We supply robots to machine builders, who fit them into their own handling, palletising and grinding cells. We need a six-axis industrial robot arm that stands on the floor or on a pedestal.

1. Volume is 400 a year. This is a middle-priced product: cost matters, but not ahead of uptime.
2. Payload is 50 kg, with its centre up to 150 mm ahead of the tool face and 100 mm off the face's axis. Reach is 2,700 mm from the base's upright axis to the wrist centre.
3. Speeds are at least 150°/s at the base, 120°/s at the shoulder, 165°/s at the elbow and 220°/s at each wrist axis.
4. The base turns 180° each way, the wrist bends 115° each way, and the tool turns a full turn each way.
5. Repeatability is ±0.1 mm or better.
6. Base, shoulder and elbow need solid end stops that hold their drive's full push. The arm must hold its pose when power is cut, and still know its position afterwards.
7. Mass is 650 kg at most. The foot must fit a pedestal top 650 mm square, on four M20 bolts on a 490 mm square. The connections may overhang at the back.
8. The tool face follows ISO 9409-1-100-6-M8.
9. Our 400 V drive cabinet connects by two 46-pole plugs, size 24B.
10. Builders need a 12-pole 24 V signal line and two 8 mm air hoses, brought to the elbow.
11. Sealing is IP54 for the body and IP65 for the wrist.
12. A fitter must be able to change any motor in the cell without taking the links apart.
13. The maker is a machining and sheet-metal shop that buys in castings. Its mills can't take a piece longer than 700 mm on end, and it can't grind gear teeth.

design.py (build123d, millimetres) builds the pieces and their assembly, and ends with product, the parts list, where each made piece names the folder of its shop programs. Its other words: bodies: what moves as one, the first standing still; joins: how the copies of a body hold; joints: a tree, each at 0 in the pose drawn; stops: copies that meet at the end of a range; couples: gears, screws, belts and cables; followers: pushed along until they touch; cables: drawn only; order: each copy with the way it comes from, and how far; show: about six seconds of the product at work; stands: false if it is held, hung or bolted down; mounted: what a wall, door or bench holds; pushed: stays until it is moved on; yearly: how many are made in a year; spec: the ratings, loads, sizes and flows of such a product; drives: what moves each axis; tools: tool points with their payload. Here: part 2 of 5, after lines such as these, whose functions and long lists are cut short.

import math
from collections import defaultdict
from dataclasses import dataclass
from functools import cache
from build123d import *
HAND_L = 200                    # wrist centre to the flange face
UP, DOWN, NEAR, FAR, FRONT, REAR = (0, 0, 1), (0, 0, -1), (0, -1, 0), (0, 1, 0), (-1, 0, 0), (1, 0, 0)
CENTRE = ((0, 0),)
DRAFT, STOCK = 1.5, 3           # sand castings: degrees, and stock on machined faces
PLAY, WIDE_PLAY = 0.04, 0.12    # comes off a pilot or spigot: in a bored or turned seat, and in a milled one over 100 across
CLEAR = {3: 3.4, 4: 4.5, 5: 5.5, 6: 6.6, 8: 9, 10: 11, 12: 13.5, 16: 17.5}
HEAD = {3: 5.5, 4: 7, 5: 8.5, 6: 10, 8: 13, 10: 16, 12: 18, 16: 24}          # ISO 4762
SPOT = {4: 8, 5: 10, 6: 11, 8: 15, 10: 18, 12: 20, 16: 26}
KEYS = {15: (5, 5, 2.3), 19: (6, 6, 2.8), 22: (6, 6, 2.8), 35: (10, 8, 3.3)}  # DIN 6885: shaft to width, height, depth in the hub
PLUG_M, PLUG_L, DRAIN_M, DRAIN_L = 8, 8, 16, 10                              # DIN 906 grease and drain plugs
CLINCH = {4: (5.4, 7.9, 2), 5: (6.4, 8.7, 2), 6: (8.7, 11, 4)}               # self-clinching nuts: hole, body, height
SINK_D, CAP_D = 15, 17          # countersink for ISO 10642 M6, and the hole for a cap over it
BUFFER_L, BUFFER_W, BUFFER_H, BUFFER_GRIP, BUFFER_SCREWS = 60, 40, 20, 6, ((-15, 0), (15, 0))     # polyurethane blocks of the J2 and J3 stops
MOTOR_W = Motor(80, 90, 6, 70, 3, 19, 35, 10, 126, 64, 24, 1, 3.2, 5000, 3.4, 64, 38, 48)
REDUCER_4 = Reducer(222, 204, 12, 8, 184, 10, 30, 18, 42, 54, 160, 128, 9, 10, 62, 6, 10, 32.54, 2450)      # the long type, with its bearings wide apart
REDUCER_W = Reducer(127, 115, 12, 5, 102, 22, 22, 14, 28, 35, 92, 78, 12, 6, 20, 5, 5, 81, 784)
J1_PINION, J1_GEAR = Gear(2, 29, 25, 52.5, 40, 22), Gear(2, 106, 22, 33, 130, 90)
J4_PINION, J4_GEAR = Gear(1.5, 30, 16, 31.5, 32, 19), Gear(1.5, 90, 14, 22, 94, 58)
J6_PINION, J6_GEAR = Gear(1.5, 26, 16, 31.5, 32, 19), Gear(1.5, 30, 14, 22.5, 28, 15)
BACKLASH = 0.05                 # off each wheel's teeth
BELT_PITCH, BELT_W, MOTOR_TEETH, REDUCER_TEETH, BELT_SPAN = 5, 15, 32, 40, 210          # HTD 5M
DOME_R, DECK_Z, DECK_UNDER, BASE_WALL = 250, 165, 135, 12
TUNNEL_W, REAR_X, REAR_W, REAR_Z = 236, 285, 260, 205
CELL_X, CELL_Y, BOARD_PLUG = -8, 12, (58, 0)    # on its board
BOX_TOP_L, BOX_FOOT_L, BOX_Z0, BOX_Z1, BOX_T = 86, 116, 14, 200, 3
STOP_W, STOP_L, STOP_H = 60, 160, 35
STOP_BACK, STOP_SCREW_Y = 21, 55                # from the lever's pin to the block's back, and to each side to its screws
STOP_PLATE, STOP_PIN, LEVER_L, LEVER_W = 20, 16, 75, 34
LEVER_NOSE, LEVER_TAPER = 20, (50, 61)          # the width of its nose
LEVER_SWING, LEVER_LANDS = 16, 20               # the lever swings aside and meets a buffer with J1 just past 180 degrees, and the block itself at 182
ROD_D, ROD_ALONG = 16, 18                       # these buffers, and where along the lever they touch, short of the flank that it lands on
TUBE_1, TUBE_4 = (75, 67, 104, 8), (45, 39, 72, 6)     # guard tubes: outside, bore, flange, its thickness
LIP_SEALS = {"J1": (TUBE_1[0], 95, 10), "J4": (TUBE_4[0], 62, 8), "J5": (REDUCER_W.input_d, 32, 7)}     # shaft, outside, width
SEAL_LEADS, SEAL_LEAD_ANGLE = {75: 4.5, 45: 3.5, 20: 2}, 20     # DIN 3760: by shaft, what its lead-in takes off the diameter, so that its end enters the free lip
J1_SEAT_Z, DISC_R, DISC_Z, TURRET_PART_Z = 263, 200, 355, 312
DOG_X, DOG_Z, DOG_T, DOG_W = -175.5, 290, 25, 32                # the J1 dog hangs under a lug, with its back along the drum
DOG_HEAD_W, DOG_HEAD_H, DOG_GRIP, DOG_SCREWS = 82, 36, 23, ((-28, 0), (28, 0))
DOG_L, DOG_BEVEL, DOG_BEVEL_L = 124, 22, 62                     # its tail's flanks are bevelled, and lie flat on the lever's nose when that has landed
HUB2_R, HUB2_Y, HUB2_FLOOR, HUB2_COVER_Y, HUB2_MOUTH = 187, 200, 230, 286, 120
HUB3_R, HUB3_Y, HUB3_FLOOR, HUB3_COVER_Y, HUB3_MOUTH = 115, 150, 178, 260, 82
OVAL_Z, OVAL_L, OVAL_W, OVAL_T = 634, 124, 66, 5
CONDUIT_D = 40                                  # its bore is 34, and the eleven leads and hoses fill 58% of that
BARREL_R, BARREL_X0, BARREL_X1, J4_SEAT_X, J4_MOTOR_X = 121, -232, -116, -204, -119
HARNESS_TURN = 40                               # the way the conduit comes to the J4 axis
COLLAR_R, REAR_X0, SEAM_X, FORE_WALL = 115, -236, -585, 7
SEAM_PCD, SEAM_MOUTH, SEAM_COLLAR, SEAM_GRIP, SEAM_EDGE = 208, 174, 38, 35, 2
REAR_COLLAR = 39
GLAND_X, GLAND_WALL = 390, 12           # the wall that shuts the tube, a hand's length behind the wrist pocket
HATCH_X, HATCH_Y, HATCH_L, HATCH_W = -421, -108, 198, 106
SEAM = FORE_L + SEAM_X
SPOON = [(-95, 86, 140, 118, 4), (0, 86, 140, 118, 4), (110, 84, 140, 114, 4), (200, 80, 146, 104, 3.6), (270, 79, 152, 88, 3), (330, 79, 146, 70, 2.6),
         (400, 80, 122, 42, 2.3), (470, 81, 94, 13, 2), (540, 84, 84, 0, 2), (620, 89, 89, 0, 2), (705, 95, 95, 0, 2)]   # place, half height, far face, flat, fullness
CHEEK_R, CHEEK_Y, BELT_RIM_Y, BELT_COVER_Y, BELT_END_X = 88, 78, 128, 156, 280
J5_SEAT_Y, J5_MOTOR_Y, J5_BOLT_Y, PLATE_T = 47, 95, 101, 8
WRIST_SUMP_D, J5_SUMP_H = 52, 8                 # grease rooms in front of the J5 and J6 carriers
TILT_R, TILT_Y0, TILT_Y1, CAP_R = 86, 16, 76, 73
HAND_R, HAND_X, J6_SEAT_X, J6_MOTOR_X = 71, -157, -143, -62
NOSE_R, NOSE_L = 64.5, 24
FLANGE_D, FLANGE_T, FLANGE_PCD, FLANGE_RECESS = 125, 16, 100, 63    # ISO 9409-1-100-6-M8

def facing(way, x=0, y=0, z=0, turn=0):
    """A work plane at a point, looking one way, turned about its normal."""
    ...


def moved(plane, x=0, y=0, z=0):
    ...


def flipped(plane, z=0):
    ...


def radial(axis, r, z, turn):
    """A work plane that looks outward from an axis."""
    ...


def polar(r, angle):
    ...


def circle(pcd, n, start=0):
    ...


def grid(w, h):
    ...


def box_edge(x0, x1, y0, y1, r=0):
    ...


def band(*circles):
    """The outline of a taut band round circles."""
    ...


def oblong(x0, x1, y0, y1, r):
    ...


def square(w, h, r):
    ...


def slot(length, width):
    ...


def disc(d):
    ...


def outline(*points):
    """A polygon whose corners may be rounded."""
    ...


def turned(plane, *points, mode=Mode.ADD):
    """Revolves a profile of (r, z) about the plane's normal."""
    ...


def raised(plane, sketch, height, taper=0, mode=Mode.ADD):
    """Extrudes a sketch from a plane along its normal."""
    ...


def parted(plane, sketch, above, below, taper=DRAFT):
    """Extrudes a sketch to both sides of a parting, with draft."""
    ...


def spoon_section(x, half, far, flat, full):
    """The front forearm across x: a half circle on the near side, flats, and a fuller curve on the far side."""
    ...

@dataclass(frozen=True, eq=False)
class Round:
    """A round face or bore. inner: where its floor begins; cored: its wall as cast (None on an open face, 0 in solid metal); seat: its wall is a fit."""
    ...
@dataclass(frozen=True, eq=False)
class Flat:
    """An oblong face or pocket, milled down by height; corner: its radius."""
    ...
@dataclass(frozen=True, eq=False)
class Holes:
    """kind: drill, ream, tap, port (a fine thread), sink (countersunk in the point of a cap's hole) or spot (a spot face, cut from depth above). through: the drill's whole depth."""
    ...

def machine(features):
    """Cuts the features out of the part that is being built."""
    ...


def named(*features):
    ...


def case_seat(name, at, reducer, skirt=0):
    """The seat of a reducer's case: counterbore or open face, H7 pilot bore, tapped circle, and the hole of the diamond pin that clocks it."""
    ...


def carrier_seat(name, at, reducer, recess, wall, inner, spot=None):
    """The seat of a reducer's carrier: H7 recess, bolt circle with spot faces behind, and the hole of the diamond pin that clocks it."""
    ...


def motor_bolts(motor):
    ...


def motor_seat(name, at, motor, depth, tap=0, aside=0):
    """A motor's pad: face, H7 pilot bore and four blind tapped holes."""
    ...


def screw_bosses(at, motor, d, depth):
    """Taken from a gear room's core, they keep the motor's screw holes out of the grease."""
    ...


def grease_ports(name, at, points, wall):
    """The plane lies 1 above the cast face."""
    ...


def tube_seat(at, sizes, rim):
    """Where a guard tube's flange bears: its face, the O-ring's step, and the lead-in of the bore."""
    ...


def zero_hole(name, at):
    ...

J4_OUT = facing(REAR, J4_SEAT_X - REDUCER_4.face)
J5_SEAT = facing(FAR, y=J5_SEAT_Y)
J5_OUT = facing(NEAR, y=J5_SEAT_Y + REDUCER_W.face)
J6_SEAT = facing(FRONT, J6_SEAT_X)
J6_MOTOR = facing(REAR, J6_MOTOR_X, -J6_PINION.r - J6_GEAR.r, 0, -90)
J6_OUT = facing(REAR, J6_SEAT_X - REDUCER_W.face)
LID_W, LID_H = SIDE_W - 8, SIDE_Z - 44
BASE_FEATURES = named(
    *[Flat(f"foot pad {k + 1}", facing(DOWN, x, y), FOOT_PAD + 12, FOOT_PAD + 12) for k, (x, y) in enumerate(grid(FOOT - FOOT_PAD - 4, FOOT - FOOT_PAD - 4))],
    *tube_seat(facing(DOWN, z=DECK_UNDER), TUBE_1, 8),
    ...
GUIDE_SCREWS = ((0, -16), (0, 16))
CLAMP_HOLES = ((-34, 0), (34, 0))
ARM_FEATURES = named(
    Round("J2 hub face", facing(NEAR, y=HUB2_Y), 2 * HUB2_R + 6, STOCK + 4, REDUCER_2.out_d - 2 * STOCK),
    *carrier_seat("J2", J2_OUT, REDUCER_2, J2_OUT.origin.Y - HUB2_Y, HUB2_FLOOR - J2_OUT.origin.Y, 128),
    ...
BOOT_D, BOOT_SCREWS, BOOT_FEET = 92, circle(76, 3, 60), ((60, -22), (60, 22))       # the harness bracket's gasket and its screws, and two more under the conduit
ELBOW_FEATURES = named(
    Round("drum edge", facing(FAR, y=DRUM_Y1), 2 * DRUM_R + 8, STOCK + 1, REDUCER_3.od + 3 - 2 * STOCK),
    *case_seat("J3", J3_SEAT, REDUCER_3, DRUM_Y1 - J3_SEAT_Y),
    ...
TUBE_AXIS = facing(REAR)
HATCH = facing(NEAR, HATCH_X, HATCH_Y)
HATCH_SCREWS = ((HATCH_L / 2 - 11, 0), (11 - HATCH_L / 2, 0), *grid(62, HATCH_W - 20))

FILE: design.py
J4_WALL, J4_SUMP_H = 18, 9
J4_NOSE, J4_NOSE_D = facing(REAR, J4_SEAT_X - REDUCER_4.nose - 2), REDUCER_4.pilot + 4      # room for the nose of the reducer's case
SEAM_BOLTS = circle(SEAM_PCD, 12, 15)
SEAM_DOWELS = circle(SEAM_PCD, 2)       # a round and a diamond pin in place of a spigot, since the front forearm is too long to stand in the mill or turn in the lathe


@cache
def rear_forearm_outside():
    with BuildPart() as p:
        x0, x1 = REAR_X0 + STOCK, SEAM_X - STOCK
        turned(TUBE_AXIS, (0, x0), (COLLAR_R, x0), (COLLAR_R, REAR_X0 - REAR_COLLAR, 4), (108, REAR_X0 - REAR_COLLAR - 6, 8), (99, SEAM_X + 38, 4), (COLLAR_R, SEAM_X + 31, 4),
               (COLLAR_R, SEAM_X + SEAM_EDGE), (COLLAR_R - SEAM_EDGE - STOCK, x1), (0, x1))
        raised(moved(HATCH, z=-34), slot(HATCH_L + 8, HATCH_W + 8), 34 + STOCK, 5)
        fillet(p.edges(Select.NEW), 5)
    return p.part


@cache
def rear_forearm_room():
    with BuildPart() as p:
        out, tube = J4_OUT.origin.X, TUBE_4[0] / 2 - STOCK
        nose, step, recess, mouth = J4_NOSE_D / 2 - STOCK, J4_NOSE.origin.X + STOCK, REDUCER_4.out_d / 2 - STOCK, SEAM_MOUTH / 2
        turned(TUBE_AXIS, (0, REAR_X0 + 30), (nose, REAR_X0 + 30), (nose, step), (recess, step), (recess, out + STOCK), (49, out + STOCK), (46, out - J4_SUMP_H, 3),
               (tube, out - J4_SUMP_H), (tube, out - J4_WALL - STOCK),
               (108 - FORE_WALL, out - J4_WALL - STOCK, 12), (99 - FORE_WALL, SEAM_X + 36, 20), (mouth, SEAM_X + 22), (mouth, SEAM_X - 30), (0, SEAM_X - 30))
        raised(moved(HATCH, z=-40), slot(HATCH_L - 42, HATCH_W - 40), 65)
    return p.part


REAR_FOREARM_FEATURES = named(
    Round("rear face", facing(REAR, REAR_X0), 2 * COLLAR_R + 8, STOCK + 1, J4_NOSE_D - 2 * STOCK),
    Round("nose counterbore", J4_NOSE, J4_NOSE_D, REAR_X0 - J4_NOSE.origin.X, REDUCER_4.out_d - 2 * STOCK, J4_NOSE_D - 2 * STOCK, seat=False),
    *carrier_seat("J4", J4_OUT, REDUCER_4, J4_NOSE.origin.X - J4_OUT.origin.X, J4_WALL, 86, 24),
    Round("tube bore", moved(J4_OUT, z=-J4_WALL - STOCK - 1), TUBE_4[0], J4_WALL + STOCK + 2 - J4_SUMP_H, TUBE_4[0] - 2 * STOCK, TUBE_4[0] - 2 * STOCK),
    *tube_seat(flipped(J4_OUT, -J4_WALL), TUBE_4, 2),
    grease_ports("J4", radial(J4_OUT, COLLAR_R + 1, 1.5 - J4_SUMP_H, 280), CENTRE, 78),
    zero_hole("J4", radial(TUBE_AXIS, COLLAR_R, REAR_X0 - 16, 90)),
    Holes("tube screws", flipped(J4_OUT, -J4_WALL), circle(TUBE_4[2] - 12, 4, 45), 4, 8, "tap", 15),
    Round("seam face", facing(FRONT, SEAM_X), 2 * COLLAR_R + 8, STOCK + 1, SEAM_MOUTH),
    Holes("seam screws", facing(FRONT, SEAM_X), SEAM_BOLTS, 6, 19, "tap"),
    *[Holes(name, facing(FRONT, SEAM_X), (at,), 8, 11, "ream") for name, at in zip(("seam dowel", "diamond pin"), SEAM_DOWELS)],
    Flat("hatch face", HATCH, HATCH_L + 20, HATCH_W + 20, STOCK + 1, 12),
    Holes("hatch screws", HATCH, HATCH_SCREWS, 4, 7.5, "tap"))


def make_rear_forearm():
    with BuildPart() as p:
        add(rear_forearm_outside())
        add(rear_forearm_room(), mode=Mode.SUBTRACT)
        machine(REAR_FOREARM_FEATURES)
    return p.part


# ---------------------------------------------------------------- front forearm, with the wrist's one cheek
BELT_RIM = facing(FAR, y=BELT_RIM_Y)
BELT_CASE = ((BELT_END_X - 31, 46, 16), (0, 0, CHEEK_R - 18), (BELT_END_X - 31, -46, 16))
COVER_SCREWS = (*(polar(CHEEK_R - 9, a) for a in (90, 150, 210, 270)), (110, 74), (110, -74), (205, 70), (205, -70), (BELT_END_X - 7, 36), (BELT_END_X - 7, -36))
PLATE_SEAT = facing(FAR, BELT_SPAN, J5_MOTOR_Y)
PLATE_W, PLATE_H, PLATE_SCREWS = 108, 120, grid(44, 104)      # at either end of its slots the plate still laps the window by 8
SEAM_FACE, SEAM_HEADS = facing(REAR, SEAM), facing(FRONT, SEAM - SEAM_GRIP)
CAP_T = SEAM_COLLAR - SEAM_GRIP     # flush caps hide the seam's screws, which are countersunk, as the drill jig cuts no flat seat
SPLIT_M, GLAND_SEAT = 32, facing(FRONT, GLAND_X)        # the glands at both ends of the leads' twist in J4; the front one is screwed in from the wrist pocket
DRAIN_Y = 36                                            # a drain in the pocket's top and bottom, in front of that gland
FORE_CLIP = facing(NEAR, 178, 13, 73, -90)      # on a pad above the J5 motor, it holds the J6 leads
SCOOP_BOSSES = facing(NEAR, 118, 58), ((0, -20), (0, 20))
SCOOP = [(330, -110), (292, -58, 120), (215, 8, 260), (122, CHEEK_Y - 14, 120), (CHEEK_R + 2, CHEEK_Y - STOCK, 30), (-120, CHEEK_Y - STOCK), (-120, -110)]


@cache
def front_forearm_outside():
    with BuildPart() as p:
        loft([spoon_section(*row) for row in SPOON])
        raised(facing(NEAR, y=200), outline((-18, 120), (-130, 120), (-130, -120), (-18, -120)) - disc(2 * CHEEK_R), 320, mode=Mode.SUBTRACT)
        raised(facing(DOWN, z=120), outline(*[(x, -y, *r) for x, y, *r in SCOOP]), 240, mode=Mode.SUBTRACT)
        fillet(p.edges(Select.NEW).filter_by(GeomType.BSPLINE), 5)
        raised(moved(BELT_RIM, z=STOCK), outline((-130, -120), (BELT_END_X - STOCK, -120), (BELT_END_X - STOCK, 120), (-130, 120)), 60, mode=Mode.SUBTRACT)
        turned(TUBE_AXIS, (0, SEAM - 50), (88, SEAM - 50), (90, SEAM - SEAM_COLLAR - 1), (COLLAR_R, SEAM - SEAM_COLLAR, 4), (COLLAR_R, SEAM - SEAM_EDGE),
               (COLLAR_R - SEAM_EDGE - STOCK, SEAM + STOCK), (0, SEAM + STOCK))
        raised(moved(FORE_CLIP, z=-32), square(14, 26, 5), 32, 1)
        for x, y in SCOOP_BOSSES[1]:
            raised(moved(SCOOP_BOSSES[0], x, y, -18), disc(18), 18, 5)
        raised(facing(NEAR, 340, -66), square(26, 66, 11), 16, 8)                  # pads for the user's fittings
        raised(facing(DOWN, 312, 14, -62), square(26, 58, 11), 22, 8)
        raised(facing(UP, SEAM - 74, 0, 80), square(22, 34, 8), 31, 8)
        raised(facing(NEAR, 0, CHEEK_Y + 4, 0, -48), oblong(CHEEK_R + 1, CHEEK_R + 19, -12, 12, 5), 8, 4)     # J5 mark
    return p.part


@cache
def front_forearm_room():
    with BuildPart() as p:
        bore = [(half - FORE_WALL, x) for x, half, *_ in (SPOON[4], SPOON[7], SPOON[9])]
        turned(TUBE_AXIS, (0, 170), (50, 170), (bore[0][0], 200, 10), bore[0], bore[1], (bore[2][0], SEAM - 70), (bore[2][0], SEAM + 30), (0, SEAM + 30))
        raised(facing(FAR), band((350, 46, 14), (262, 56, 12), (194, 0, 66), (262, -56, 12), (350, -46, 14)), J5_MOTOR_Y - 11)
        raised(facing(UP, z=-38), outline((BELT_END_X + 9, 40), (500, 40), (424, 88, 40), (335, 126, 30), (BELT_END_X + 9, 130, 6)), 76)
        wall = ((SPLIT_M / 2 - STOCK, 0), (bore[0][0] - 1, 0, 5), (bore[1][0] + 1, 4), (2 * bore[1][0], 4))       # blended into the bore on both sides
        turned(GLAND_SEAT, *wall, *[(r, -GLAND_WALL - z, *corner) for r, z, *corner in wall[::-1]], mode=Mode.SUBTRACT)
    return p.part


@cache
def front_forearm_belt_room():
    with BuildPart() as p:
        raised(moved(BELT_RIM, z=J5_BOLT_Y + STOCK - BELT_RIM_Y), band(*BELT_CASE), 60)
        raised(moved(PLATE_SEAT, z=STOCK), square(PLATE_W + 8, PLATE_H + 6, 10), 50)
        raised(moved(PLATE_SEAT, z=-20), square(MOTOR_W.frame + 8, MOTOR_W.frame + 4, 6), 30)
    return p.part


FRONT_FOREARM_FEATURES = named(
    Flat("belt rim", moved(BELT_RIM, (BELT_END_X - 110) / 2), BELT_END_X + 110, 220, 30),
    Holes("cover screws", BELT_RIM, COVER_SCREWS, 4, 9, "tap"),
    Flat("plate seat", PLATE_SEAT, PLATE_W + 6, PLATE_H + 4),
    Holes("plate screws", PLATE_SEAT, PLATE_SCREWS, 6, 14, "tap", 14),
    Round("cheek face", facing(NEAR, y=CHEEK_Y), 2 * CHEEK_R + 1, STOCK + 3),
    *carrier_seat("J5", J5_OUT, REDUCER_W, J5_OUT.origin.Y - CHEEK_Y, J5_BOLT_Y - J5_OUT.origin.Y, 0, 13),
    Holes("J5 shaft hole", J5_OUT, CENTRE, 22, J5_BOLT_Y - J5_OUT.origin.Y + STOCK + 2),
    Round("J5 sump", moved(J5_OUT, z=-J5_SUMP_H), WRIST_SUMP_D, J5_SUMP_H, 22),
    Round("J5 seal bore", moved(J5_OUT, z=-J5_SUMP_H - LIP_SEALS["J5"][2]), *LIP_SEALS["J5"][1:], 22, 22, 0.5),
    grease_ports("J5", radial(J5_OUT, CHEEK_R + 1, -J5_SUMP_H, 120), CENTRE, 68),
    zero_hole("J5", radial(J5_OUT, CHEEK_R - 1.5, -10, 90)),
    Flat("seam face", facing(REAR, SEAM, turn=90), 2 * COLLAR_R + 2, 2 * COLLAR_R + 2, corner=1),
    Holes("seam cap holes", SEAM_HEADS, SEAM_BOLTS, CAP_D, CAP_T + 2, "spot"),
    Holes("seam screws", SEAM_HEADS, SEAM_BOLTS, CLEAR[6], SEAM_GRIP + 3, "sink"),
    Holes("seam dowels", SEAM_FACE, SEAM_DOWELS, 8, 11, "ream", 11),
    Holes("gland thread", GLAND_SEAT, CENTRE, SPLIT_M, GLAND_WALL + 3, "port", GLAND_WALL + 6),
    *[Holes(f"drain {k}", facing(way, GLAND_X - 8, DRAIN_Y, way[2] * (SPOON[6][1] + 2)), CENTRE, 6, 26) for k, way in ((1, UP), (2, DOWN))],      # square to the flats
    Holes("clip screw", FORE_CLIP, CENTRE, 5, 12, "tap"),
    Holes("boss holes", *SCOOP_BOSSES, 6, 10, "tap"),
    Holes("side pad holes", facing(NEAR, 340, -82), ((0, -20), (0, 20)), 6, 6, "tap"),
    Holes("lower pad holes", facing(DOWN, 312, 14, -84), ((0, -15), (0, 15)), 6, 6, "tap"))


def make_front_forearm():
    with BuildPart() as p:
        add(front_forearm_outside())
        add([front_forearm_room(), front_forearm_belt_room()], mode=Mode.SUBTRACT)
        machine(FRONT_FOREARM_FEATURES)
    return p.part


# ---------------------------------------------------------------- belt cover (it lies on the belt rim's plane)
def cover_band(inset):
    return band((BELT_END_X - 41, 39, 40 - inset), (0, 0, CHEEK_R - 1 - inset), (BELT_END_X - 41, -39, 40 - inset))


@cache
def belt_cover_outside():
    with BuildPart() as p:
        raised(facing(UP, z=-STOCK), cover_band(0), STOCK + 8, 2)
        raised(facing(UP, z=8), cover_band(7), BELT_COVER_Y - BELT_RIM_Y - 8, 20)
        fillet(p.faces().sort_by(Axis.Z)[-1].edges(), 12)
    return p.part


@cache
def belt_cover_room():
    with BuildPart() as p:
        raised(facing(UP, z=-20), cover_band(15), BELT_COVER_Y - BELT_RIM_Y - 5 + 20, 7)
        fillet(p.faces().sort_by(Axis.Z)[-1].edges(), 6)
    return p.part


BELT_COVER_FEATURES = named(
    Flat("rim", facing(DOWN, (BELT_END_X - CHEEK_R) / 2), BELT_END_X + CHEEK_R + 30, 2 * CHEEK_R + 30),
    Holes("screws", facing(DOWN), tuple((x, -y) for x, y in COVER_SCREWS), CLEAR[4], 12),
    Holes("counterbores", facing(UP, z=7.5), COVER_SCREWS, 10, 21, "spot"))


def make_belt_cover():
    with BuildPart() as p:
        add(belt_cover_outside())
        add(belt_cover_room(), mode=Mode.SUBTRACT)
        machine(BELT_COVER_FEATURES)
    return p.part


# ---------------------------------------------------------------- tilt housing
CAP_SEAT = facing(NEAR, y=TILT_Y0)
CAP_SCREWS = tuple(polar(CAP_R - 8, a) for a in range(-120, 121, 40))
TILT_PORT_Z = 63
J5_PORT = (-12.5, -60)      # along the J5 reducer and round it: the grease inlet in its case, which a hole in the ring leads to
HAND_CLIP = (-20, 17)       # on a strip across the tilt cap, it holds the J6 leads close to the J5 axis


@cache
def tilt_outside():
    with BuildPart() as p:
        turned(facing(FAR), (0, TILT_Y0), (TILT_R - 7, TILT_Y0), (TILT_R - 1, TILT_Y0 + 10, 12), (TILT_R, TILT_Y1 + STOCK), (0, TILT_Y1 + STOCK))
        turned(TUBE_AXIS, (0, HAND_X - STOCK), (HAND_R, HAND_X - STOCK), (HAND_R, J6_SEAT_X + 6, 3), (HAND_R - 2, J6_SEAT_X + 9, 3), (HAND_R - 3, -92, 30), (50, J6_MOTOR_X - 2, 6),
               (0, J6_MOTOR_X - 1))
        loft([facing(REAR, x) * oblong(y0, y1, -half, half, 10) for x, y0, y1, half in ((-128, 4, 56, 40), (-80, 15, 68, 64), (-24, 20, 72, 79))])
        parted(facing(UP), outline((J6_MOTOR_X + STOCK, -86, 3), (J6_MOTOR_X + STOCK, 2, 3), (-132, 2, 3), (-132, -56, 12), (-104, -86, 20)), 44, 44)
        raised(CAP_SEAT, oblong(-58, TILT_R, -TILT_R, TILT_R, 10), 6, mode=Mode.SUBTRACT)
        raised(facing(UP, -104, -28, 40), slot(50, 24), TILT_PORT_Z - 40, 5)
        raised(facing(DOWN, -106, 4, -58), slot(32, 18), 14, 8)       # small pad under the barrel
        raised(radial(facing(FAR), TILT_R - 6, TILT_Y1 - 13, 78), square(16, 24, 5), 14, 5)       # J5 mark
    return p.part


@cache
def tilt_j5_room():
    with BuildPart() as p:
        pilot, skirt = REDUCER_W.pilot / 2 - STOCK, (REDUCER_W.od + 3) / 2 - STOCK
        turned(facing(FAR), (0, TILT_Y0 - 25), (pilot, TILT_Y0 - 25), (pilot, J5_SEAT_Y + STOCK), (skirt, J5_SEAT_Y + STOCK), (skirt, TILT_Y1 + 25), (0, TILT_Y1 + 25))
    return p.part


@cache
def tilt_j6_room():
    with BuildPart() as p:
        pilot, skirt = REDUCER_W.pilot / 2 - STOCK, (REDUCER_W.od + 3) / 2 - STOCK
        turned(TUBE_AXIS, (0, HAND_X - 25), (skirt, HAND_X - 25), (skirt, J6_SEAT_X - STOCK), (pilot, J6_SEAT_X - STOCK), (pilot, -90, 14), (34, -72, 4), (0, -72))
        bore = MOTOR_W.pilot / 2 - STOCK
        turned(J6_MOTOR, (0, -48), (bore - 10, -48, 6), (bore, -36, 6), (bore, 25), (0, 25))
        screw_bosses(J6_MOTOR, MOTOR_W, 14, 19)
    return p.part


TILT_FEATURES = named(
    Round("ring edge", facing(FAR, y=TILT_Y1), 2 * TILT_R + 8, STOCK + 1, REDUCER_W.od + 3 - 2 * STOCK),
    *case_seat("J5", J5_SEAT, REDUCER_W, TILT_Y1 - J5_SEAT_Y),
    Holes("cap screws", CAP_SEAT, CAP_SCREWS, 4, 9, "tap"),
    Round("front edge", facing(FRONT, HAND_X), 2 * HAND_R + 8, STOCK + 1, REDUCER_W.od + 3 - 2 * STOCK),
    *case_seat("J6", J6_SEAT, REDUCER_W, J6_SEAT_X - HAND_X),
    *motor_seat("J6", J6_MOTOR, MOTOR_W, 10, 11.5, -12),
    grease_ports("J6", facing(UP, -104, -28, TILT_PORT_Z + 1), ((-12, 0), (12, 0)), 42),
    Holes("J5 grease way", radial(J5_SEAT, TILT_R, *J5_PORT), CENTRE, 10, TILT_R - REDUCER_W.pilot / 2 + 2),
    zero_hole("J5", radial(J5_SEAT, TILT_R, 19, -90)),
    zero_hole("J6", radial(TUBE_AXIS, HAND_R - 2, J6_SEAT_X + 15, 90)),
    Holes("side holes", facing(NEAR, -80, -86), ((0, -24), (0, 0), (0, 24)), 4, 5, "tap"))


def make_tilt_housing():
    with BuildPart() as p:
        add(tilt_outside())
        add([tilt_j5_room(), tilt_j6_room()], mode=Mode.SUBTRACT)
        machine(TILT_FEATURES)
    return p.part


# ---------------------------------------------------------------- gears
def gear_outline(gear):
    """Involute teeth, 20 degrees, with one tooth on +x."""
    m, z = gear.module, gear.teeth
    base, root, tip = gear.r * math.cos(math.radians(20)), gear.r - 1.25 * m, gear.r + m

    def half(r):
        roll = math.sqrt(max((r / base) ** 2 - 1, 0))
        return math.degrees((math.pi * m / 2 - BACKLASH) / (2 * gear.r) + math.tan(math.radians(20)) - math.radians(20) - roll + math.atan(roll))

    start = max(base, root)
    radii, edges = (start, (2 * start + tip) / 3, tip), []
    for k in range(z):
        at, after = 360 * k / z, 360 * (k + 1) / z
        rise, fall = ([polar(r, at + side * half(r)) for r in radii] for side in (-1, 1))
        feet = polar(root, at + half(start)), polar(root, after - half(start))
        edges += [Edge.make_three_point_arc(*rise), Edge.make_line(rise[-1], fall[-1]), Edge.make_three_point_arc(*fall[::-1]), Edge.make_line(*feet)]
        if start > root:
            edges += [Edge.make_line(fall[0], feet[0]), Edge.make_line(feet[1], polar(start, after - half(start)))]
    return Face(Wire(edges))


def keyway(bore, length):
    w, _, depth = KEYS[bore]
    raised(Plane.XY, outline((0, -w / 2), (bore / 2 + depth, -w / 2), (bore / 2 + depth, w / 2), (0, w / 2)), length, mode=Mode.SUBTRACT)


def gear_blank(gear):
    """The hub from z = 0, the teeth at its far end, and the bore with its lead-in."""
    raised(Plane.XY, disc(gear.hub), gear.length - gear.width)
    raised(Plane.XY.offset(gear.length - gear.width), gear_outline(gear), gear.width)
    r = gear.bore / 2
    turned(Plane.XY, (0, 0), (r + 0.5, 0), (r, 0.5), (r, gear.length), (0, gear.length), mode=Mode.SUBTRACT)


def keyed_gear(gear):
    with BuildPart() as p:
        gear_blank(gear)
        keyway(gear.bore, gear.length)
    return p.part


def centre_gear_holes(gear, m):
    bolts, grip = circle((gear.hub + gear.bore) / 2 + 2, 6), gear.length - m
    return named(Holes("screws", facing(UP, z=gear.length), bolts, CLEAR[m], gear.length + 1), Holes("counterbores", facing(UP, z=grip), bolts, SPOT[m], m, "spot"))


J1_GEAR_HOLES, J4_GEAR_HOLES = centre_gear_holes(J1_GEAR, 6), centre_gear_holes(J4_GEAR, 5)


def centre_gear(gear, holes):
    with BuildPart() as p:
        gear_blank(gear)
        machine(holes)
    return p.part


def make_j1_pinion():
    return keyed_gear(J1_PINION)


def make_j1_gear():
    return centre_gear(J1_GEAR, J1_GEAR_HOLES)


def make_j4_pinion():
    return keyed_gear(J4_PINION)


def make_j4_gear():
    return centre_gear(J4_GEAR, J4_GEAR_HOLES)


def make_j6_pinion():
    return keyed_gear(J6_PINION)


def make_j6_gear():
    return keyed_gear(J6_GEAR)


# ---------------------------------------------------------------- turned pieces
TUBE_1_L, TUBE_4_L = DISC_Z + 2 - DECK_UNDER, BARREL_X1 - 7 - J4_OUT.origin.X + J4_WALL
TUBE_1_HOLES = named(Holes("screws", facing(DOWN, z=-TUBE_1[3]), BASE_FEATURES["tube screws"].points, CLEAR[5], TUBE_1[3] + 2))
TUBE_4_HOLES = named(Holes("screws", facing(DOWN, z=-TUBE_4[3]), REAR_FOREARM_FEATURES["tube screws"].points, CLEAR[4], TUBE_4[3] + 2))


TUBE_EDGE = 0.5     # broken inside the thin end


def seal_lead(shaft):
    """The lead-in of a shaft that enters a lip seal: the radius of its end, and its length."""
    drop = SEAL_LEADS[shaft] / 2
    return shaft / 2 - drop, drop / math.tan(math.radians(SEAL_LEAD_ANGLE))


def guard_tube(sizes, length, holes):
    od, bore, flange, t = sizes
    r, (end, lead) = (od - PLAY) / 2, seal_lead(od)
    with BuildPart() as p:
        turned(Plane.XY, (bore / 2 + 1, -t), (flange / 2 - 0.5, -t), (flange / 2, 0.5 - t), (flange / 2, 0), (r, 0),
               (r, length - lead), (end, length), (bore / 2 + TUBE_EDGE, length), (bore / 2, length - TUBE_EDGE), (bore / 2, 1 - t))
        machine(holes)
    return p.part


def make_j1_guard_tube():
    return guard_tube(TUBE_1, TUBE_1_L, TUBE_1_HOLES)


def make_j4_guard_tube():
    return guard_tube(TUBE_4, TUBE_4_L, TUBE_4_HOLES)


NOSE_BORE, NOSE_GRIP = REDUCER_W.pilot, 16
NOSE_BOLTS = circle(REDUCER_W.pcd, REDUCER_W.n, 180 / REDUCER_W.n)
NOSE_HOLES = named(Holes("counterbores", facing(UP, z=NOSE_GRIP), NOSE_BOLTS, 9, NOSE_L - NOSE_GRIP, "spot"),
                   Holes("screws", facing(UP, z=NOSE_GRIP), NOSE_BOLTS, CLEAR[5], NOSE_GRIP + 2))


def make_nose_ring():
    r = NOSE_BORE / 2
    with BuildPart() as p:
        turned(Plane.XY, (r + 0.5, 0), (NOSE_R - 1.5, 0), (NOSE_R - 1.5, 1), (NOSE_R, 2.5), (NOSE_R, NOSE_L - 1), (NOSE_R - 1, NOSE_L), (r, NOSE_L), (r, 0.5))
        machine(NOSE_HOLES)
    return p.part


FLANGE_H, FLANGE_HUB, FLANGE_SEAT, FLANGE_RECESS_H, FLANGE_GRIP = HAND_L + J6_OUT.origin.X, 100, 3, 6, 14
FLANGE_SUMP_H = 3
FLANGE_FACE = facing(UP, z=FLANGE_H)
FLANGE_BOLTS = circle(REDUCER_W.out_pcd, REDUCER_W.out_n, 180 / REDUCER_W.out_n)
FLANGE_HOLES = named(
    Holes("counterbores", facing(UP, z=FLANGE_GRIP), FLANGE_BOLTS, SPOT[6], FLANGE_H - FLANGE_GRIP, "spot"),
    Holes("carrier screws", facing(UP, z=FLANGE_GRIP), FLANGE_BOLTS, CLEAR[6], FLANGE_GRIP + 2),
    Holes("tool screws", FLANGE_FACE, circle(FLANGE_PCD, 6), 8, 10, "tap"),
    Holes("tool pin", FLANGE_FACE, (polar(FLANGE_PCD / 2, 90),), 8, 10, "ream"),
    Holes("J6 drain", moved(FLANGE_FACE, z=-FLANGE_RECESS_H), CENTRE, DRAIN_M, FLANGE_H - FLANGE_RECESS_H, "port", FLANGE_H - FLANGE_RECESS_H + 3),
    zero_hole("J6", radial(FLANGE_FACE, FLANGE_D / 2, -FLANGE_T / 2, -90)),
    Holes("carrier dowel", facing(DOWN), (polar(REDUCER_W.out_pcd / 2, 0),), REDUCER_W.dowel, REDUCER_W.dowel * 1.5, "ream"))


def make_tool_flange():
    """ISO 9409-1-100-6-M8; z = 0 bears on the J6 carrier."""
    r, seat, recess, back = FLANGE_D / 2, REDUCER_W.out_d / 2, FLANGE_RECESS / 2, FLANGE_H - FLANGE_T
    with BuildPart() as p:
        turned(Plane.XY, (0, FLANGE_SUMP_H), (WRIST_SUMP_D / 2, FLANGE_SUMP_H), (WRIST_SUMP_D / 2, 0),
               (seat, 0), (seat, 0.5 - FLANGE_SEAT), (seat + 0.5, -FLANGE_SEAT), (FLANGE_HUB / 2, -FLANGE_SEAT), (FLANGE_HUB / 2, back), (r - 1, back), (r, back + 1),
               (r, FLANGE_H - 1), (r - 1, FLANGE_H), (recess + 0.5, FLANGE_H), (recess, FLANGE_H - 0.5), (recess, FLANGE_H - FLANGE_RECESS_H), (0, FLANGE_H - FLANGE_RECESS_H))
        machine(FLANGE_HOLES)
    return p.part

# ---------------------------------------------------------------- sawn and milled pieces
# Every stop holds twice its drive's peak torque, and an overrun at teaching speed; a crash at full speed crushes the buffers and bends the J1 lever, which are then replaced
# The J1 lever lands with its nose 15 deep in the dog's path and square to its push, on a solid flank of 23 x 20
STOP_MITRE, STOP_GRIP, STOP_NOTCH = 30, 19, STOP_PLATE + 1       # the lever is plate as rolled, up to 0.85 over its size
STOP_ROOF = facing(DOWN, z=STOP_NOTCH)
STOP_RODS = tuple(tuple((Rot(0, 0, way * LEVER_SWING) * Pos(-ROD_ALONG, -way * (LEVER_W + ROD_D) / 2)).position)[:2] for way in (1, -1))
STOP_HOLES = named(Holes("screws", facing(UP, z=STOP_H), BASE_FEATURES["stop screws"].points, CLEAR[16], STOP_H + 2),
                   Holes("counterbores", facing(UP, z=STOP_GRIP), BASE_FEATURES["stop screws"].points, SPOT[16], STOP_H - STOP_GRIP, "spot"),
                   Holes("buffer pockets", STOP_ROOF, STOP_RODS, ROD_D, STOP_NOTCH, "spot"),
                   *[Flat(f"notch {k}", moved(facing(DOWN, z=STOP_NOTCH, turn=way * LEVER_LANDS), -LEVER_TAPER[0] / 2), LEVER_TAPER[0] + LEVER_W, LEVER_W, STOP_NOTCH, LEVER_W / 2 - 0.5)
                     for k, way in ((1, 1), (2, -1))],      # the lever lands flat on one flank or the other
                   Holes("room for the eye", STOP_ROOF, CENTRE, LEVER_W + 2, STOP_NOTCH, "spot"), Holes("pin hole", STOP_ROOF, CENTRE, STOP_PIN, 8.5, "ream"))


def make_j1_stop():
    lean = STOP_H / 2 * math.tan(math.radians(STOP_MITRE))
    with BuildPart() as p:
        raised(facing(REAR, STOP_BACK - STOP_W), outline((-STOP_L / 2 - lean, 0), (STOP_L / 2 + lean, 0), (STOP_L / 2 - lean, STOP_H), (lean - STOP_L / 2, STOP_H)), STOP_W)
        machine(STOP_HOLES)
    return p.part


# ---------------------------------------------------------------- sheet pieces
@dataclass(frozen=True)
class Flap:
    """A flange that folds up from an edge of the base: turn is the edge's direction, reach its distance from the origin; x runs outward from the bend's end."""
    turn: int
    reach: float
    angle: float
    edge: tuple
    holes: tuple = ()


@dataclass(frozen=True)
class Sheet:
    """edge: corner points, or a diameter. holes: (x, y, diameter), or (x, y, diameter, "drill" or "ream"). windows: (x, y, width, height, radius). Bends have a radius of t."""
    t: float
    edge: object
    holes: tuple = ()
    windows: tuple = ()
    flaps: tuple = ()

    def plane(self, flap):
        return Plane(Rot(0, 0, flap.turn) * Pos(flap.reach, 0, 2 * self.t) * Rot(0, -flap.angle, 0) * Pos(0, 0, -2 * self.t))


def sized(points, *size):
    return tuple((x, y, *size) for x, y in points)


def folded(sheet):
    t = sheet.t
    with BuildPart() as p:
        raised(Plane.XY, outline(*sheet.edge) if isinstance(sheet.edge, tuple) else disc(sheet.edge), t)
        for x, y, w, h, r in sheet.windows:
            raised(moved(Plane.XY, x, y), square(w, h, r), t, mode=Mode.SUBTRACT)
        for flap in sheet.flaps:
            turn, (y0, y1) = Rot(0, 0, flap.turn), (flap.edge[0][1], flap.edge[-1][1])
            root = turn * Plane.YZ.offset(flap.reach).location * outline(*box_edge(y0, y1, 0, t))
            revolve(root, Axis((flap.reach, 0, 2 * t), (0, -1, 0)).located(turn), flap.angle)
            raised(sheet.plane(flap), outline(*flap.edge), t)
        for plane, holes in [(Plane.XY, sheet.holes), *[(sheet.plane(flap), flap.holes) for flap in sheet.flaps]]:
            if holes:
                add([Solid.make_cylinder(d / 2, t, moved(plane, x, y)) for x, y, d, *_ in holes], mode=Mode.SUBTRACT)
    return p.part


J2_COVER = Sheet(2, 2 * HUB2_MOUTH + 40, sized(ARM_FEATURES["J2 cover screws"].points, CLEAR[5]))
J3_COVER = Sheet(2, 2 * HUB3_MOUTH + 38, sized(ARM_FEATURES["J3 cover screws"].points, CLEAR[5]))
HATCH_COVER = Sheet(2, box_edge(-HATCH_L / 2, HATCH_L / 2, -HATCH_W / 2, HATCH_W / 2, HATCH_W / 2 - 1), sized(HATCH_SCREWS, CLEAR[4]))
OVAL_PLUG = Sheet(OVAL_T, box_edge(0.3 - OVAL_L / 2, OVAL_L / 2 - 0.3, 0.3 - OVAL_W / 2, OVAL_W / 2 - 0.3, OVAL_W / 2 - 1.3))
TILT_CAP = Sheet(3, ((CAP_R, CAP_R, CAP_R - 0.5), (-55, CAP_R, 50), (-55, -CAP_R, 50), (CAP_R, -CAP_R, CAP_R - 0.5)), sized(CAP_SCREWS, CLEAR[4]))
# The hand's clip is shut on its leads in the open; its strip is then slid under the J6 motor, and held by two of the cap's screws
HOLDER_SCREWS, HOLDER_STUD, HOLDER_END, STUD_L = tuple((x - HAND_CLIP[0], y) for x, y in (CAP_SCREWS[0], CAP_SCREWS[-1])), (0, HAND_CLIP[1]), 7, 10
HOLDER_SIDE = ((8, HAND_CLIP[1] + 10, 6), *[(HOLDER_SCREWS[1][0] + side * HOLDER_END, HOLDER_SCREWS[1][1] + HOLDER_END, 6) for side in (1, -1)])
LEAD_HOLDER = Sheet(2, (*HOLDER_SIDE, *[(x, -y, r) for x, y, r in HOLDER_SIDE[::-1]]), (*sized(HOLDER_SCREWS, CLEAR[4]), (*HOLDER_STUD, 5)))
DOG_SIDE = ((DOG_W / 2, -92, 10), (DOG_W / 2, -DOG_HEAD_H, 8), (DOG_HEAD_W / 2, -DOG_HEAD_H, 3), (DOG_HEAD_W / 2, 1))
J1_DOG = Sheet(DOG_T, ((0, -DOG_L, 3), *DOG_SIDE, *[(-x, *rest) for x, *rest in DOG_SIDE[::-1]]))
DOG_TOP = facing(FAR, z=DOG_T / 2)
DOG_FLANKS = [Plane(Pos(side * DOG_W / 2, DOG_BEVEL_L / 2 - DOG_L) * Rot(0, side * (90 - DOG_BEVEL), 0) * Pos(-side * DOG_T / 2, 0)) for side in (1, -1)]
DOG_FEATURES = named(Flat("top", DOG_TOP, DOG_HEAD_W + 4, DOG_T + 4, 1, 1), Holes("screws", DOG_TOP, DOG_SCREWS, CLEAR[12], DOG_HEAD_H + 6), Holes("dowel", DOG_TOP, CENTRE, 12, 19, "ream"),
                     Holes("counterbores", flipped(DOG_TOP, -DOG_GRIP), DOG_SCREWS, SPOT[12], DOG_HEAD_H - DOG_GRIP + 8, "spot"),
                     *[Flat(f"flank {k}", at, DOG_T + 10, DOG_BEVEL_L, 10, 1) for k, at in enumerate(DOG_FLANKS, 1)])
LEVER_SIDE = ((LEVER_W / 2, LEVER_W / 2, LEVER_W / 2 - 0.5), (-LEVER_TAPER[0], LEVER_W / 2, 4), (-LEVER_TAPER[1], LEVER_NOSE / 2, 6), (-LEVER_L - LEVER_NOSE / 2, LEVER_NOSE / 2, LEVER_NOSE / 2 - 0.5))
J1_LEVER = Sheet(STOP_PLATE, (*LEVER_SIDE, *[(x, -y, r) for x, y, r in LEVER_SIDE[::-1]]), ((0, 0, STOP_PIN + 0.2, "ream"),))
BOARD_W, BOARD_H, BOARD_T, BOARD_POSTS = 150, 60, 1.6, grid(140, 50)
POST_H, POST_HOLE, POST_THREAD = 10, 4.2, 6.5       # blind self-clinching standoffs, M3
BATTERY_LID = Sheet(3, box_edge(-LID_W / 2, LID_W / 2, -LID_H / 2, LID_H / 2, 6), sized(BASE_FEATURES["lid screws"].points, CLEAR[5]) + sized(BOARD_POSTS, POST_HOLE, "ream"))
GASKET_SEATED, SPACER_D = 1.6, 8        # spacer rings let the gaskets be squeezed by a fifth, and no more
BATTERY_GASKET = Sheet(2, BATTERY_LID.edge, sized(BASE_FEATURES["lid screws"].points, SPACER_D + 0.2), ((0, 0, LID_W - 38, LID_H - 36, 12),))
BOOT_GASKET = Sheet(2, BOOT_D, ((0, 0, 54), *sized(BOOT_SCREWS, SPACER_D + 0.2)))
CONDUIT_M, CONDUIT_RISE = 50, 72        # the conduit's glands, and how far up its flange the elbow's stands
HARNESS_BRACKET = Sheet(4, ((-BOOT_D / 2, -BOOT_D / 2, BOOT_D / 2 - 1), (20, -BOOT_D / 2, 20), (74, -38), (74, 38), (20, BOOT_D / 2, 20), (-BOOT_D / 2, BOOT_D / 2, BOOT_D / 2 - 1)),
                        ((0, 0, SPLIT_M + 0.4), *sized(ELBOW_FEATURES["boot screws"].points, CLEAR[5])), (),
                        (Flap(0, 74, 90, ((0, -38), (CONDUIT_RISE + 38, -38, 30), (CONDUIT_RISE + 38, 38, 30), (0, 38)), ((CONDUIT_RISE, 0, CONDUIT_M + 0.4),)),))

# connector box: the frame (back and sides) and the rim (top, bottom and sloping face) are welded tight all round; a flat panel closes the rim's window on a gasket
BOX_H, BOX_BEND = BOX_Z1 - BOX_Z0, 2 * BOX_T
BOX_SLOPE = math.degrees(math.atan2(BOX_FOOT_L - BOX_TOP_L, BOX_H))
RIM_PLACE = Pos(0, 0, (BOX_TOP_L + BOX_FOOT_L) / 2) * Rot(180 - BOX_SLOPE, 0, 0)
PANEL_PLACE = RIM_PLACE * Pos(0, 0, -GASKET_SEATED - BOX_T)
WELD_GAP, PANEL_W, PANEL_H, PANEL_LAND = 0.1, REAR_W - 2 * BOX_T, 172, 18
GUARD_SCREWS, GUARD_INSET = (-54, 0, 54), 22        # three screws on each side close the threads for a guard over the cabinet's plugs


def box_side(way):
    ends = (BOX_FOOT_L, BOX_TOP_L)[::way]
    holes = [(RIM_PLACE * Pos(0, y, GUARD_INSET)).position for y in GUARD_SCREWS]
    return Flap(90 - 90 * way, REAR_W / 2 - BOX_BEND, 90, ((0, -BOX_H / 2), (ends[0] - BOX_BEND, -BOX_H / 2, 5), (ends[1] - BOX_BEND, BOX_H / 2, 5), (0, BOX_H / 2)),
                tuple((h.Z - BOX_BEND, way * h.Y, CLINCH[5][0]) for h in holes))


def rim_wall(way):
    """The box's bottom (way 1) or top (-1); its corners are rounded to lie in the frame's bends."""
    angle, half = 90 + way * BOX_SLOPE, PANEL_W / 2 - WELD_GAP
    setback = BOX_BEND * math.tan(math.radians(angle / 2))
    length = (BOX_FOOT_L if way > 0 else BOX_TOP_L) - setback - BOX_T - WELD_GAP
    return Flap(90 * way, BOX_H / 2 / math.cos(math.radians(BOX_SLOPE)) - setback, angle, ((0, -half), (length, -half, BOX_T), (length, half, BOX_T), (0, half)))


RIM_WALLS = rim_wall(1), rim_wall(-1)
PANEL_SCREWS = (*grid(PANEL_W - PANEL_LAND, PANEL_H - PANEL_LAND), *grid(80, PANEL_H - PANEL_LAND), *circle(PANEL_W - PANEL_LAND, 2))
PANEL_WINDOW = ((0, 0, PANEL_W - 2 * PANEL_LAND, PANEL_H - 2 * PANEL_LAND, 6),)
SOCKET_W, SOCKET_PITCH, SOCKET_ROWS = 112, (130, 32), (34, -30)        # heavy-duty connectors, size 24B
SOCKET_SCREWS = tuple((x, y + row) for row in SOCKET_ROWS for x, y in grid(*SOCKET_PITCH))
EARTH_AT, AIR_AT = (-92, 34), ((92, -30), (-92, -30))
BOX_GLANDS = {"trunk": (0, -33, CONDUIT_M), "J1 power": (22, 49, 25), "J2 power": (-22, 49, 25), "J1 encoder": (56, -46, 16), "J2 encoder": (-56, -46, 16),
              "battery": (62, -16, 12)}      # place in the box's back, and thread
BOX_SCREWS = (*BASE_FEATURES["box screws"].points, *BASE_FEATURES["earth screw"].points)
BOX_FRAME = Sheet(BOX_T, box_edge(BOX_BEND - REAR_W / 2, REAR_W / 2 - BOX_BEND, -BOX_H / 2, BOX_H / 2),
                  (*sized(BOX_SCREWS, CLEAR[6]), *[(x, y, m + 0.4) for x, y, m in BOX_GLANDS.values()]), (), (box_side(1), box_side(-1)))
BOX_RIM = Sheet(BOX_T, box_edge(WELD_GAP - PANEL_W / 2, PANEL_W / 2 - WELD_GAP, -RIM_WALLS[1].reach, RIM_WALLS[0].reach), sized(PANEL_SCREWS, CLINCH[5][0]), PANEL_WINDOW, RIM_WALLS)
BOX_PANEL = Sheet(BOX_T, box_edge(-PANEL_W / 2, PANEL_W / 2, -PANEL_H / 2, PANEL_H / 2, 6),
                  (*sized(PANEL_SCREWS, CLEAR[5]), *sized(SOCKET_SCREWS, CLINCH[4][0]), (*EARTH_AT, CLEAR[6]), *sized(AIR_AT, 14.4)), tuple((0, row, SOCKET_W + 1, 36, 3) for row in SOCKET_ROWS))
BOX_GASKET = Sheet(2, BOX_PANEL.edge, sized(PANEL_SCREWS, SPACER_D + 0.2), PANEL_WINDOW)

PLATE_SLOT = 2      # each way, to tension the belt
MOTOR_PLATE = Sheet(PLATE_T, box_edge(-PLATE_W / 2, PLATE_W / 2, -PLATE_H / 2, PLATE_H / 2, 10), ((0, 0, MOTOR_W.pilot - 2),),
                    sized(PLATE_SCREWS, CLEAR[6] + 2 * PLATE_SLOT, CLEAR[6], CLEAR[6] / 2 - 0.1))
PLATE_FEATURES = named(
    Round("motor bore", facing(DOWN, z=PLATE_T + 0.5), MOTOR_W.pilot, PLATE_T + 0.5, MOTOR_W.pilot - 2, MOTOR_W.pilot - 2, 0.5),
    Holes("motor screws", facing(DOWN), motor_bolts(MOTOR_W), MOTOR_W.m, PLATE_T + 2, "tap", PLATE_T + 5))

CLAMP_RISE, GUIDE_H = 30, 82
CABLE_GUIDE = Sheet(4, ((-25, -44), (12, -26, 5), (12, 26, 5), (-25, 44)), sized(GUIDE_SCREWS, CLEAR[6]), (),
                    (Flap(180, 25, 90, ((0, -44), (GUIDE_H + 14, -44, 10), (GUIDE_H + 14, 44, 10), (0, 44)), tuple((GUIDE_H, x, CLINCH[6][0]) for x, _ in CLAMP_HOLES)),))
CLIP_WALL, CLIP_TAB = 2, 2
TWIN_CLIP, BUNDLE_CLIP = (5, 12, ((13, 8), (21.5, 6))), (6, 15, ((23, 28),))        # rubber-lined clips: screw, width, and place and diameter of each loop
BUNDLE_H = 46
LEAD_BRACKET = Sheet(3, ((-18, -32), (12, -26, 5), (12, 26, 5), (-18, 32)), sized(GUIDE_SCREWS, CLEAR[6]), (),
                     (Flap(180, 18, 90, ((0, -32), (BUNDLE_H + 11, -32, 6), (BUNDLE_H + 11, 32, 6), (0, 32)), ((BUNDLE_H, -BUNDLE_CLIP[2][0][0], CLINCH[6][0]),)),))
USER_SOCKET_AT, USER_AIR_AT = (22, -20), ((24, 10), (24, 31))
SOCKET_BRACKET = Sheet(3, ((-14, -42), (16, -34, 5), (16, 34, 5), (-14, 42)), sized(ELBOW_FEATURES["socket screws"].points, CLEAR[5]), (),
                       (Flap(180, 14, 90, ((0, -42), (40, -42, 12), (40, 42, 8), (0, 42)), ((*USER_SOCKET_AT, 20.4), *sized(USER_AIR_AT, 14.4))),))


def make_j2_cover():
    return folded(J2_COVER)


def make_j3_cover():
    return folded(J3_COVER)


def make_hatch_cover():
    return folded(HATCH_COVER)


def make_oval_plug():
    return folded(OVAL_PLUG)


def make_tilt_cap():
    return folded(TILT_CAP)


def make_lead_holder():
    return folded(LEAD_HOLDER)


def make_j1_dog():
    with BuildPart() as p:
        add(folded(J1_DOG))
        machine(DOG_FEATURES)
    return p.part


def make_j1_lever():
    return folded(J1_LEVER)


def make_battery_lid():
    return folded(BATTERY_LID)


def make_battery_gasket():
    return folded(BATTERY_GASKET)


def make_boot_gasket():
    return folded(BOOT_GASKET)


def make_box_frame():
    return folded(BOX_FRAME)


def make_box_panel():
    return folded(BOX_PANEL)


def make_box_rim():
    return folded(BOX_RIM)


def make_box_gasket():
    return folded(BOX_GASKET)


def make_harness_bracket():
    return folded(HARNESS_BRACKET)


def make_lead_bracket():
    return folded(LEAD_BRACKET)


def make_cable_guide():
    return folded(CABLE_GUIDE)


def make_socket_bracket():
    return folded(SOCKET_BRACKET)


def make_motor_plate():
    with BuildPart() as p:
        add(folded(MOTOR_PLATE))
        machine(PLATE_FEATURES)
    return p.part


def make_battery_board():
    with BuildPart() as p:
        Box(BOARD_W, BOARD_H, BOARD_T, align=(Align.CENTER, Align.CENTER, Align.MIN))
        with Locations(*BOARD_POSTS):
            Hole(1.6)
        with Locations(*[(CELL_X - 26 + side * 23.24, y - side * 6) for y in (CELL_Y, -CELL_Y) for side in (-1, 1)]):      # the pegs of the AA holders
            Hole(1.3)
    return p.part


# ---------------------------------------------------------------- standard parts
def ring(d0, d1, z0, z1):
    with BuildPart() as p:
        turned(Plane.XY, (d0 / 2, z0), (d1 / 2, z0), (d1 / 2, z1), (d0 / 2, z1))
    return p.part


def thread(d, pitch, start, end, male=False):
    return {"male": male, "d": d, "pitch": pitch, "from": list(start), "to": list(end)}


def tapped(holes):
    return [thread(holes.d, holes.pitch, a.position, b.position) for a, b in zip(holes.places(), holes.places(-holes.depth))]


def hexagon(flats):
    return outline(*circle(flats / math.cos(math.pi / 6), 6))


@cache
def make_screw(m, length):
    """ISO 4762."""
    r = HEAD[m] / 2
    with BuildPart() as p:
        turned(Plane.XY, (0, -length), (m / 2 - 0.5, -length), (m / 2, 0.5 - length), (m / 2, 0), (r, 0), (r, 0.9 * m), (r - 0.1 * m, m), (0, m))
        raised(Plane.XY.offset(0.45 * m), hexagon({3: 2.5, 4: 3, 5: 4, 6: 5, 8: 6, 10: 8, 12: 10, 16: 14}[m]), m, mode=Mode.SUBTRACT)
    return p.part


@cache
def make_button_screw(m, length):
    """ISO 7380."""
    r, h = 0.95 * m, 0.55 * m
    with BuildPart() as p:
        turned(Plane.XY, (0, -length), (m / 2 - 0.5, -length), (m / 2, 0.5 - length), (m / 2, 0), (r, 0), (r, 0.15 * h), (0.75 * r, 0.7 * h), (0.4 * r, h), (0, h))
        raised(Plane.XY.offset(0.4 * h), hexagon({4: 2.5, 5: 3}[m]), m, mode=Mode.SUBTRACT)
    return p.part


SUNK_HEAD = 13.44


@cache
def make_sunk_screw(m, length):
    """ISO 10642."""
    r = SUNK_HEAD / 2
    with BuildPart() as p:
        turned(Plane.XY, (0, -length), (m / 2 - 0.5, -length), (m / 2, 0.5 - length), (m / 2, m / 2 - r), (r, 0), (0, 0))
        raised(Plane.XY.offset(-0.4 * m), hexagon(4), m, mode=Mode.SUBTRACT)
    return p.part


DOWEL_L = {5: 12, 6: 14, 8: 20, 12: 35, 16: 45}


def make_dowel(d):
    with BuildPart() as p:
        turned(Plane.XY, (0, 0), (0.4 * d, 0), (d / 2, 0.1 * d), (d / 2, DOWEL_L[d] - 0.1 * d), (0.4 * d, DOWEL_L[d]), (0, DOWEL_L[d]))
    return p.part


PIN_PRESS, PIN_PLAY = {5: 0.02, 6: 0.02, 8: 0.03, 12: 0.03, 16: 0.03}, 0.01     # in H7 holes: the seat r6, the free end g6


def make_locating_pin(holes):
    """Its seat is pressed into the casting, and its free end slips into the next piece."""
    d, length = holes.d, DOWEL_L[holes.d]
    seat, end = (d + PIN_PRESS[d]) / 2, (d - PIN_PLAY) / 2
    with BuildPart() as p:
        turned(Plane.XY, (0, 0), (0.4 * d, 0), (seat, 0.1 * d), (seat, holes.depth - 1), (end, holes.depth), (end, length - 0.1 * d), (0.4 * d, length), (0, length))
    return p.part


@cache
def make_diamond_pin(holes):
    """Its free end bears only on two lands, which lie along y; so it stops the turn, and leaves the distance to the pilot or the round pin free."""
    d = holes.d
    with BuildPart() as p:
        add(make_locating_pin(holes))
        raised(Plane.XY.offset(holes.depth), disc(2 * d) - outline((0.4 * d, 0), (0, 0.7 * d), (-0.4 * d, 0), (0, -0.7 * d)), DOWEL_L[d] - holes.depth, mode=Mode.SUBTRACT)
    return p.part


def make_clinch_stud(m):
    """Its head lies flush in the sheet's far face, at z = 0."""
    with BuildPart() as p:
        turned(Plane.XY, (0, 0), (m / 2, 0), (m / 2, STUD_L - 0.6), (m / 2 - 0.6, STUD_L), (0, STUD_L))
    return p.part


@cache
def make_clinch_nut(m):
    shank, body, height = CLINCH[m]
    with BuildPart() as p:
        turned(Plane.XY, (m / 2, -0.9), (shank / 2, -0.9), (shank / 2, 0), (body / 2, 0), (body / 2, height), (m / 2, height))
    return p.part


GLAND_SIZES = {12: (15, 22, 6, 8), 16: (19, 25, 8, 8), 25: (29, 32, 14, 8), SPLIT_M: (41, 28, 0, 10), CONDUIT_M: (60, 46, CONDUIT_D, 10)}     # across flats, height, what it grips, thread's length
LOCK_NUTS = {12: (15, 3), 14: (17, 4), 16: (19, 3), 20: (24, 4), 25: (29, 3.5), SPLIT_M: (36, 4.5), CONDUIT_M: (57, 5)}      # across flats, height
# Split inserts grip and seal each lead by itself: place and diameter
WRIST_LEADS = {name: (*polar(9, HARNESS_TURN + turn), d) for name, turn, d in (("J6 power", 45, 8), ("J6 encoder", 135, 6), ("J5 encoder", 225, 6), ("J5 power", 315, 8))}
TRUNK_LEADS = {"J3 power": (0, 0, 12), **{name: (*polar(11.5, 30 + 60 * k), 8) for k, name in enumerate(("J4 power", "user", "J5 power", "J6 power", "air 2", "air 1"))},
               **{f"{j} encoder": (*polar(16, turn), 6) for j, turn in (("J4", 0), ("J3", 60), ("J5", 120), ("J6", 240))}}
INSERTS, INSERT_Z = {SPLIT_M: WRIST_LEADS, CONDUIT_M: TRUNK_LEADS}, 8


@cache
def make_gland(m):
    """Its rubber is drawn as it sits, squeezed to the size of what it grips."""
    flats, height, grip, length = GLAND_SIZES[m]
    neck, dome = 0.4 * flats, 0.555 * flats
    with BuildPart() as p:
        raised(Plane.XY, hexagon(flats), 3.5)
        turned(Plane.XY, (0, -length), (m / 2, -length), (m / 2, 1), (neck, 3), (neck, 5.5), (dome, 5.5), (dome, height - 5), (neck, height), (0, height))
        if grip:
            raised(Plane.XY.offset(INSERT_Z if m in INSERTS else -length), disc(grip), height + length, mode=Mode.SUBTRACT)
        for x, y, d in INSERTS.get(m, {}).values():
            raised(moved(Plane.XY, x, y, -length), disc(d), height + length, mode=Mode.SUBTRACT)
    return p.part


@cache
def make_lock_nut(m):
    with BuildPart() as p:
        raised(Plane.XY, hexagon(LOCK_NUTS[m][0]), LOCK_NUTS[m][1])
        Hole(m / 2)
    return p.part


@cache
def make_standoff():
    r = POST_HOLE / 2 + 0.02
    with BuildPart() as p:
        turned(Plane.XY, (0, 0), (r, 0), (r, POST_H), (1.5, POST_H), (1.5, POST_H - POST_THREAD), (0, POST_H - POST_THREAD))
    return p.part


@cache
def make_o_ring(bore, cord):
    with BuildPart() as p:
        Torus((bore + cord) / 2, cord / 2)
    return p.part


SEAL_FIT = 0.3      # DIN 3760: the press allowance of the thin rubber coat on a steel cup; seals are drawn as rubber throughout


def make_lip_seal(bore, od, width, z=0, tight=SEAL_FIT):
    """DIN 3760; its open side, which faces the grease, is the lower one. The lip is drawn free, an eighth of the section under the shaft."""
    r0, r1, t = bore / 2, (od + tight) / 2, (od - bore) / 8
    with BuildPart() as p:
        turned(Plane.XY.offset(z), (r1, 0), (r1, width), (r0 + t, width), (r0 - t / 2, width / 2), (r0 - t / 2, width / 4), (r0 + t, width / 4), (r0 + 2 * t, width - t), (r1 - t, width - t), (r1 - t, 0))
    return p.part


@cache
def make_screw_plug(m, length):
    """DIN 906."""
    with BuildPart() as p:
        turned(Plane.XY, (0, -length), (m / 2 - 0.5, -length), (m / 2, 0.5 - length), (m / 2, 0), (0, 0))
        raised(Plane.XY.offset(-length / 2), hexagon(m / 2), length / 2, mode=Mode.SUBTRACT)
    return p.part


@cache
def make_buffer():
    """Bonded on a steel plate, which its screws bear on; drawn as rubber throughout."""
    with BuildPart() as p:
        raised(Plane.XY, square(BUFFER_L, BUFFER_W, 3), BUFFER_H)
        fillet(p.faces().sort_by(Axis.Z)[-1].edges(), 2)
        with Locations(Plane.XY.offset(BUFFER_H)), Locations(*BUFFER_SCREWS):
            CounterBoreHole(CLEAR[6] / 2, SPOT[6] / 2, BUFFER_H - BUFFER_GRIP)
    return p.part


@cache
def make_buffer_rod():
    with BuildPart() as p:
        raised(Plane.XY, disc(ROD_D), STOP_NOTCH)
    return p.part


@cache
def make_screw_cap():
    r = CAP_D / 2 + 0.2
    with BuildPart() as p:
        turned(Plane.XY, (r - 1.5, 0), (r - 0.5, 0), (r, 0.5), (r, CAP_T), (0, CAP_T), (0, CAP_T - 1.5), (r - 1.5, CAP_T - 1.5))
    return p.part


FLAT_WASHERS = {6: (6.4, 12, 1.6), 10: (10.5, 20, 2)}       # ISO 7089, 300 HV: bore, outside, thickness


@cache
def make_flat_washer(m):
    bore, od, t = FLAT_WASHERS[m]
    return ring(bore, od, 0, t)


@cache
def make_spacer():
    """It lies in a gasket's hole, and its screw clamps through it."""
    return ring(5.3, SPACER_D, 0, GASKET_SEATED)


NUTS = {5: (8, 4.7), 6: (10, 5.2)}      # ISO 4032: across flats, height
LOCK_WASHER_T, EARTH_NUT_H, LUG_T, LUG_BARREL = 0.7, NUTS[6][1], 1, (11, 0, 12)


@cache
def make_lock_washer():
    """DIN 6798 A, pressed flat."""
    return ring(6.4, 11, 0, LOCK_WASHER_T)


@cache
def make_earth_lug():
    """An angled ring terminal."""
    x, _, height = LUG_BARREL
    with BuildPart() as p:
        raised(Plane.XY, band((0, 0, 5.5), (x, 0, 3)), LUG_T)
        raised(moved(Plane.XY, x), disc(5.5), height)
        Hole(3.2)
    return p.part


def make_nut(m):
    flats, height = NUTS[m]
    with BuildPart() as p:
        raised(Plane.XY, hexagon(flats), height)
        Hole(m / 2)
    return p.part


WASHERS = {6: (22, 2), 8: (28, 3)}      # ISO 7094: outside, thickness
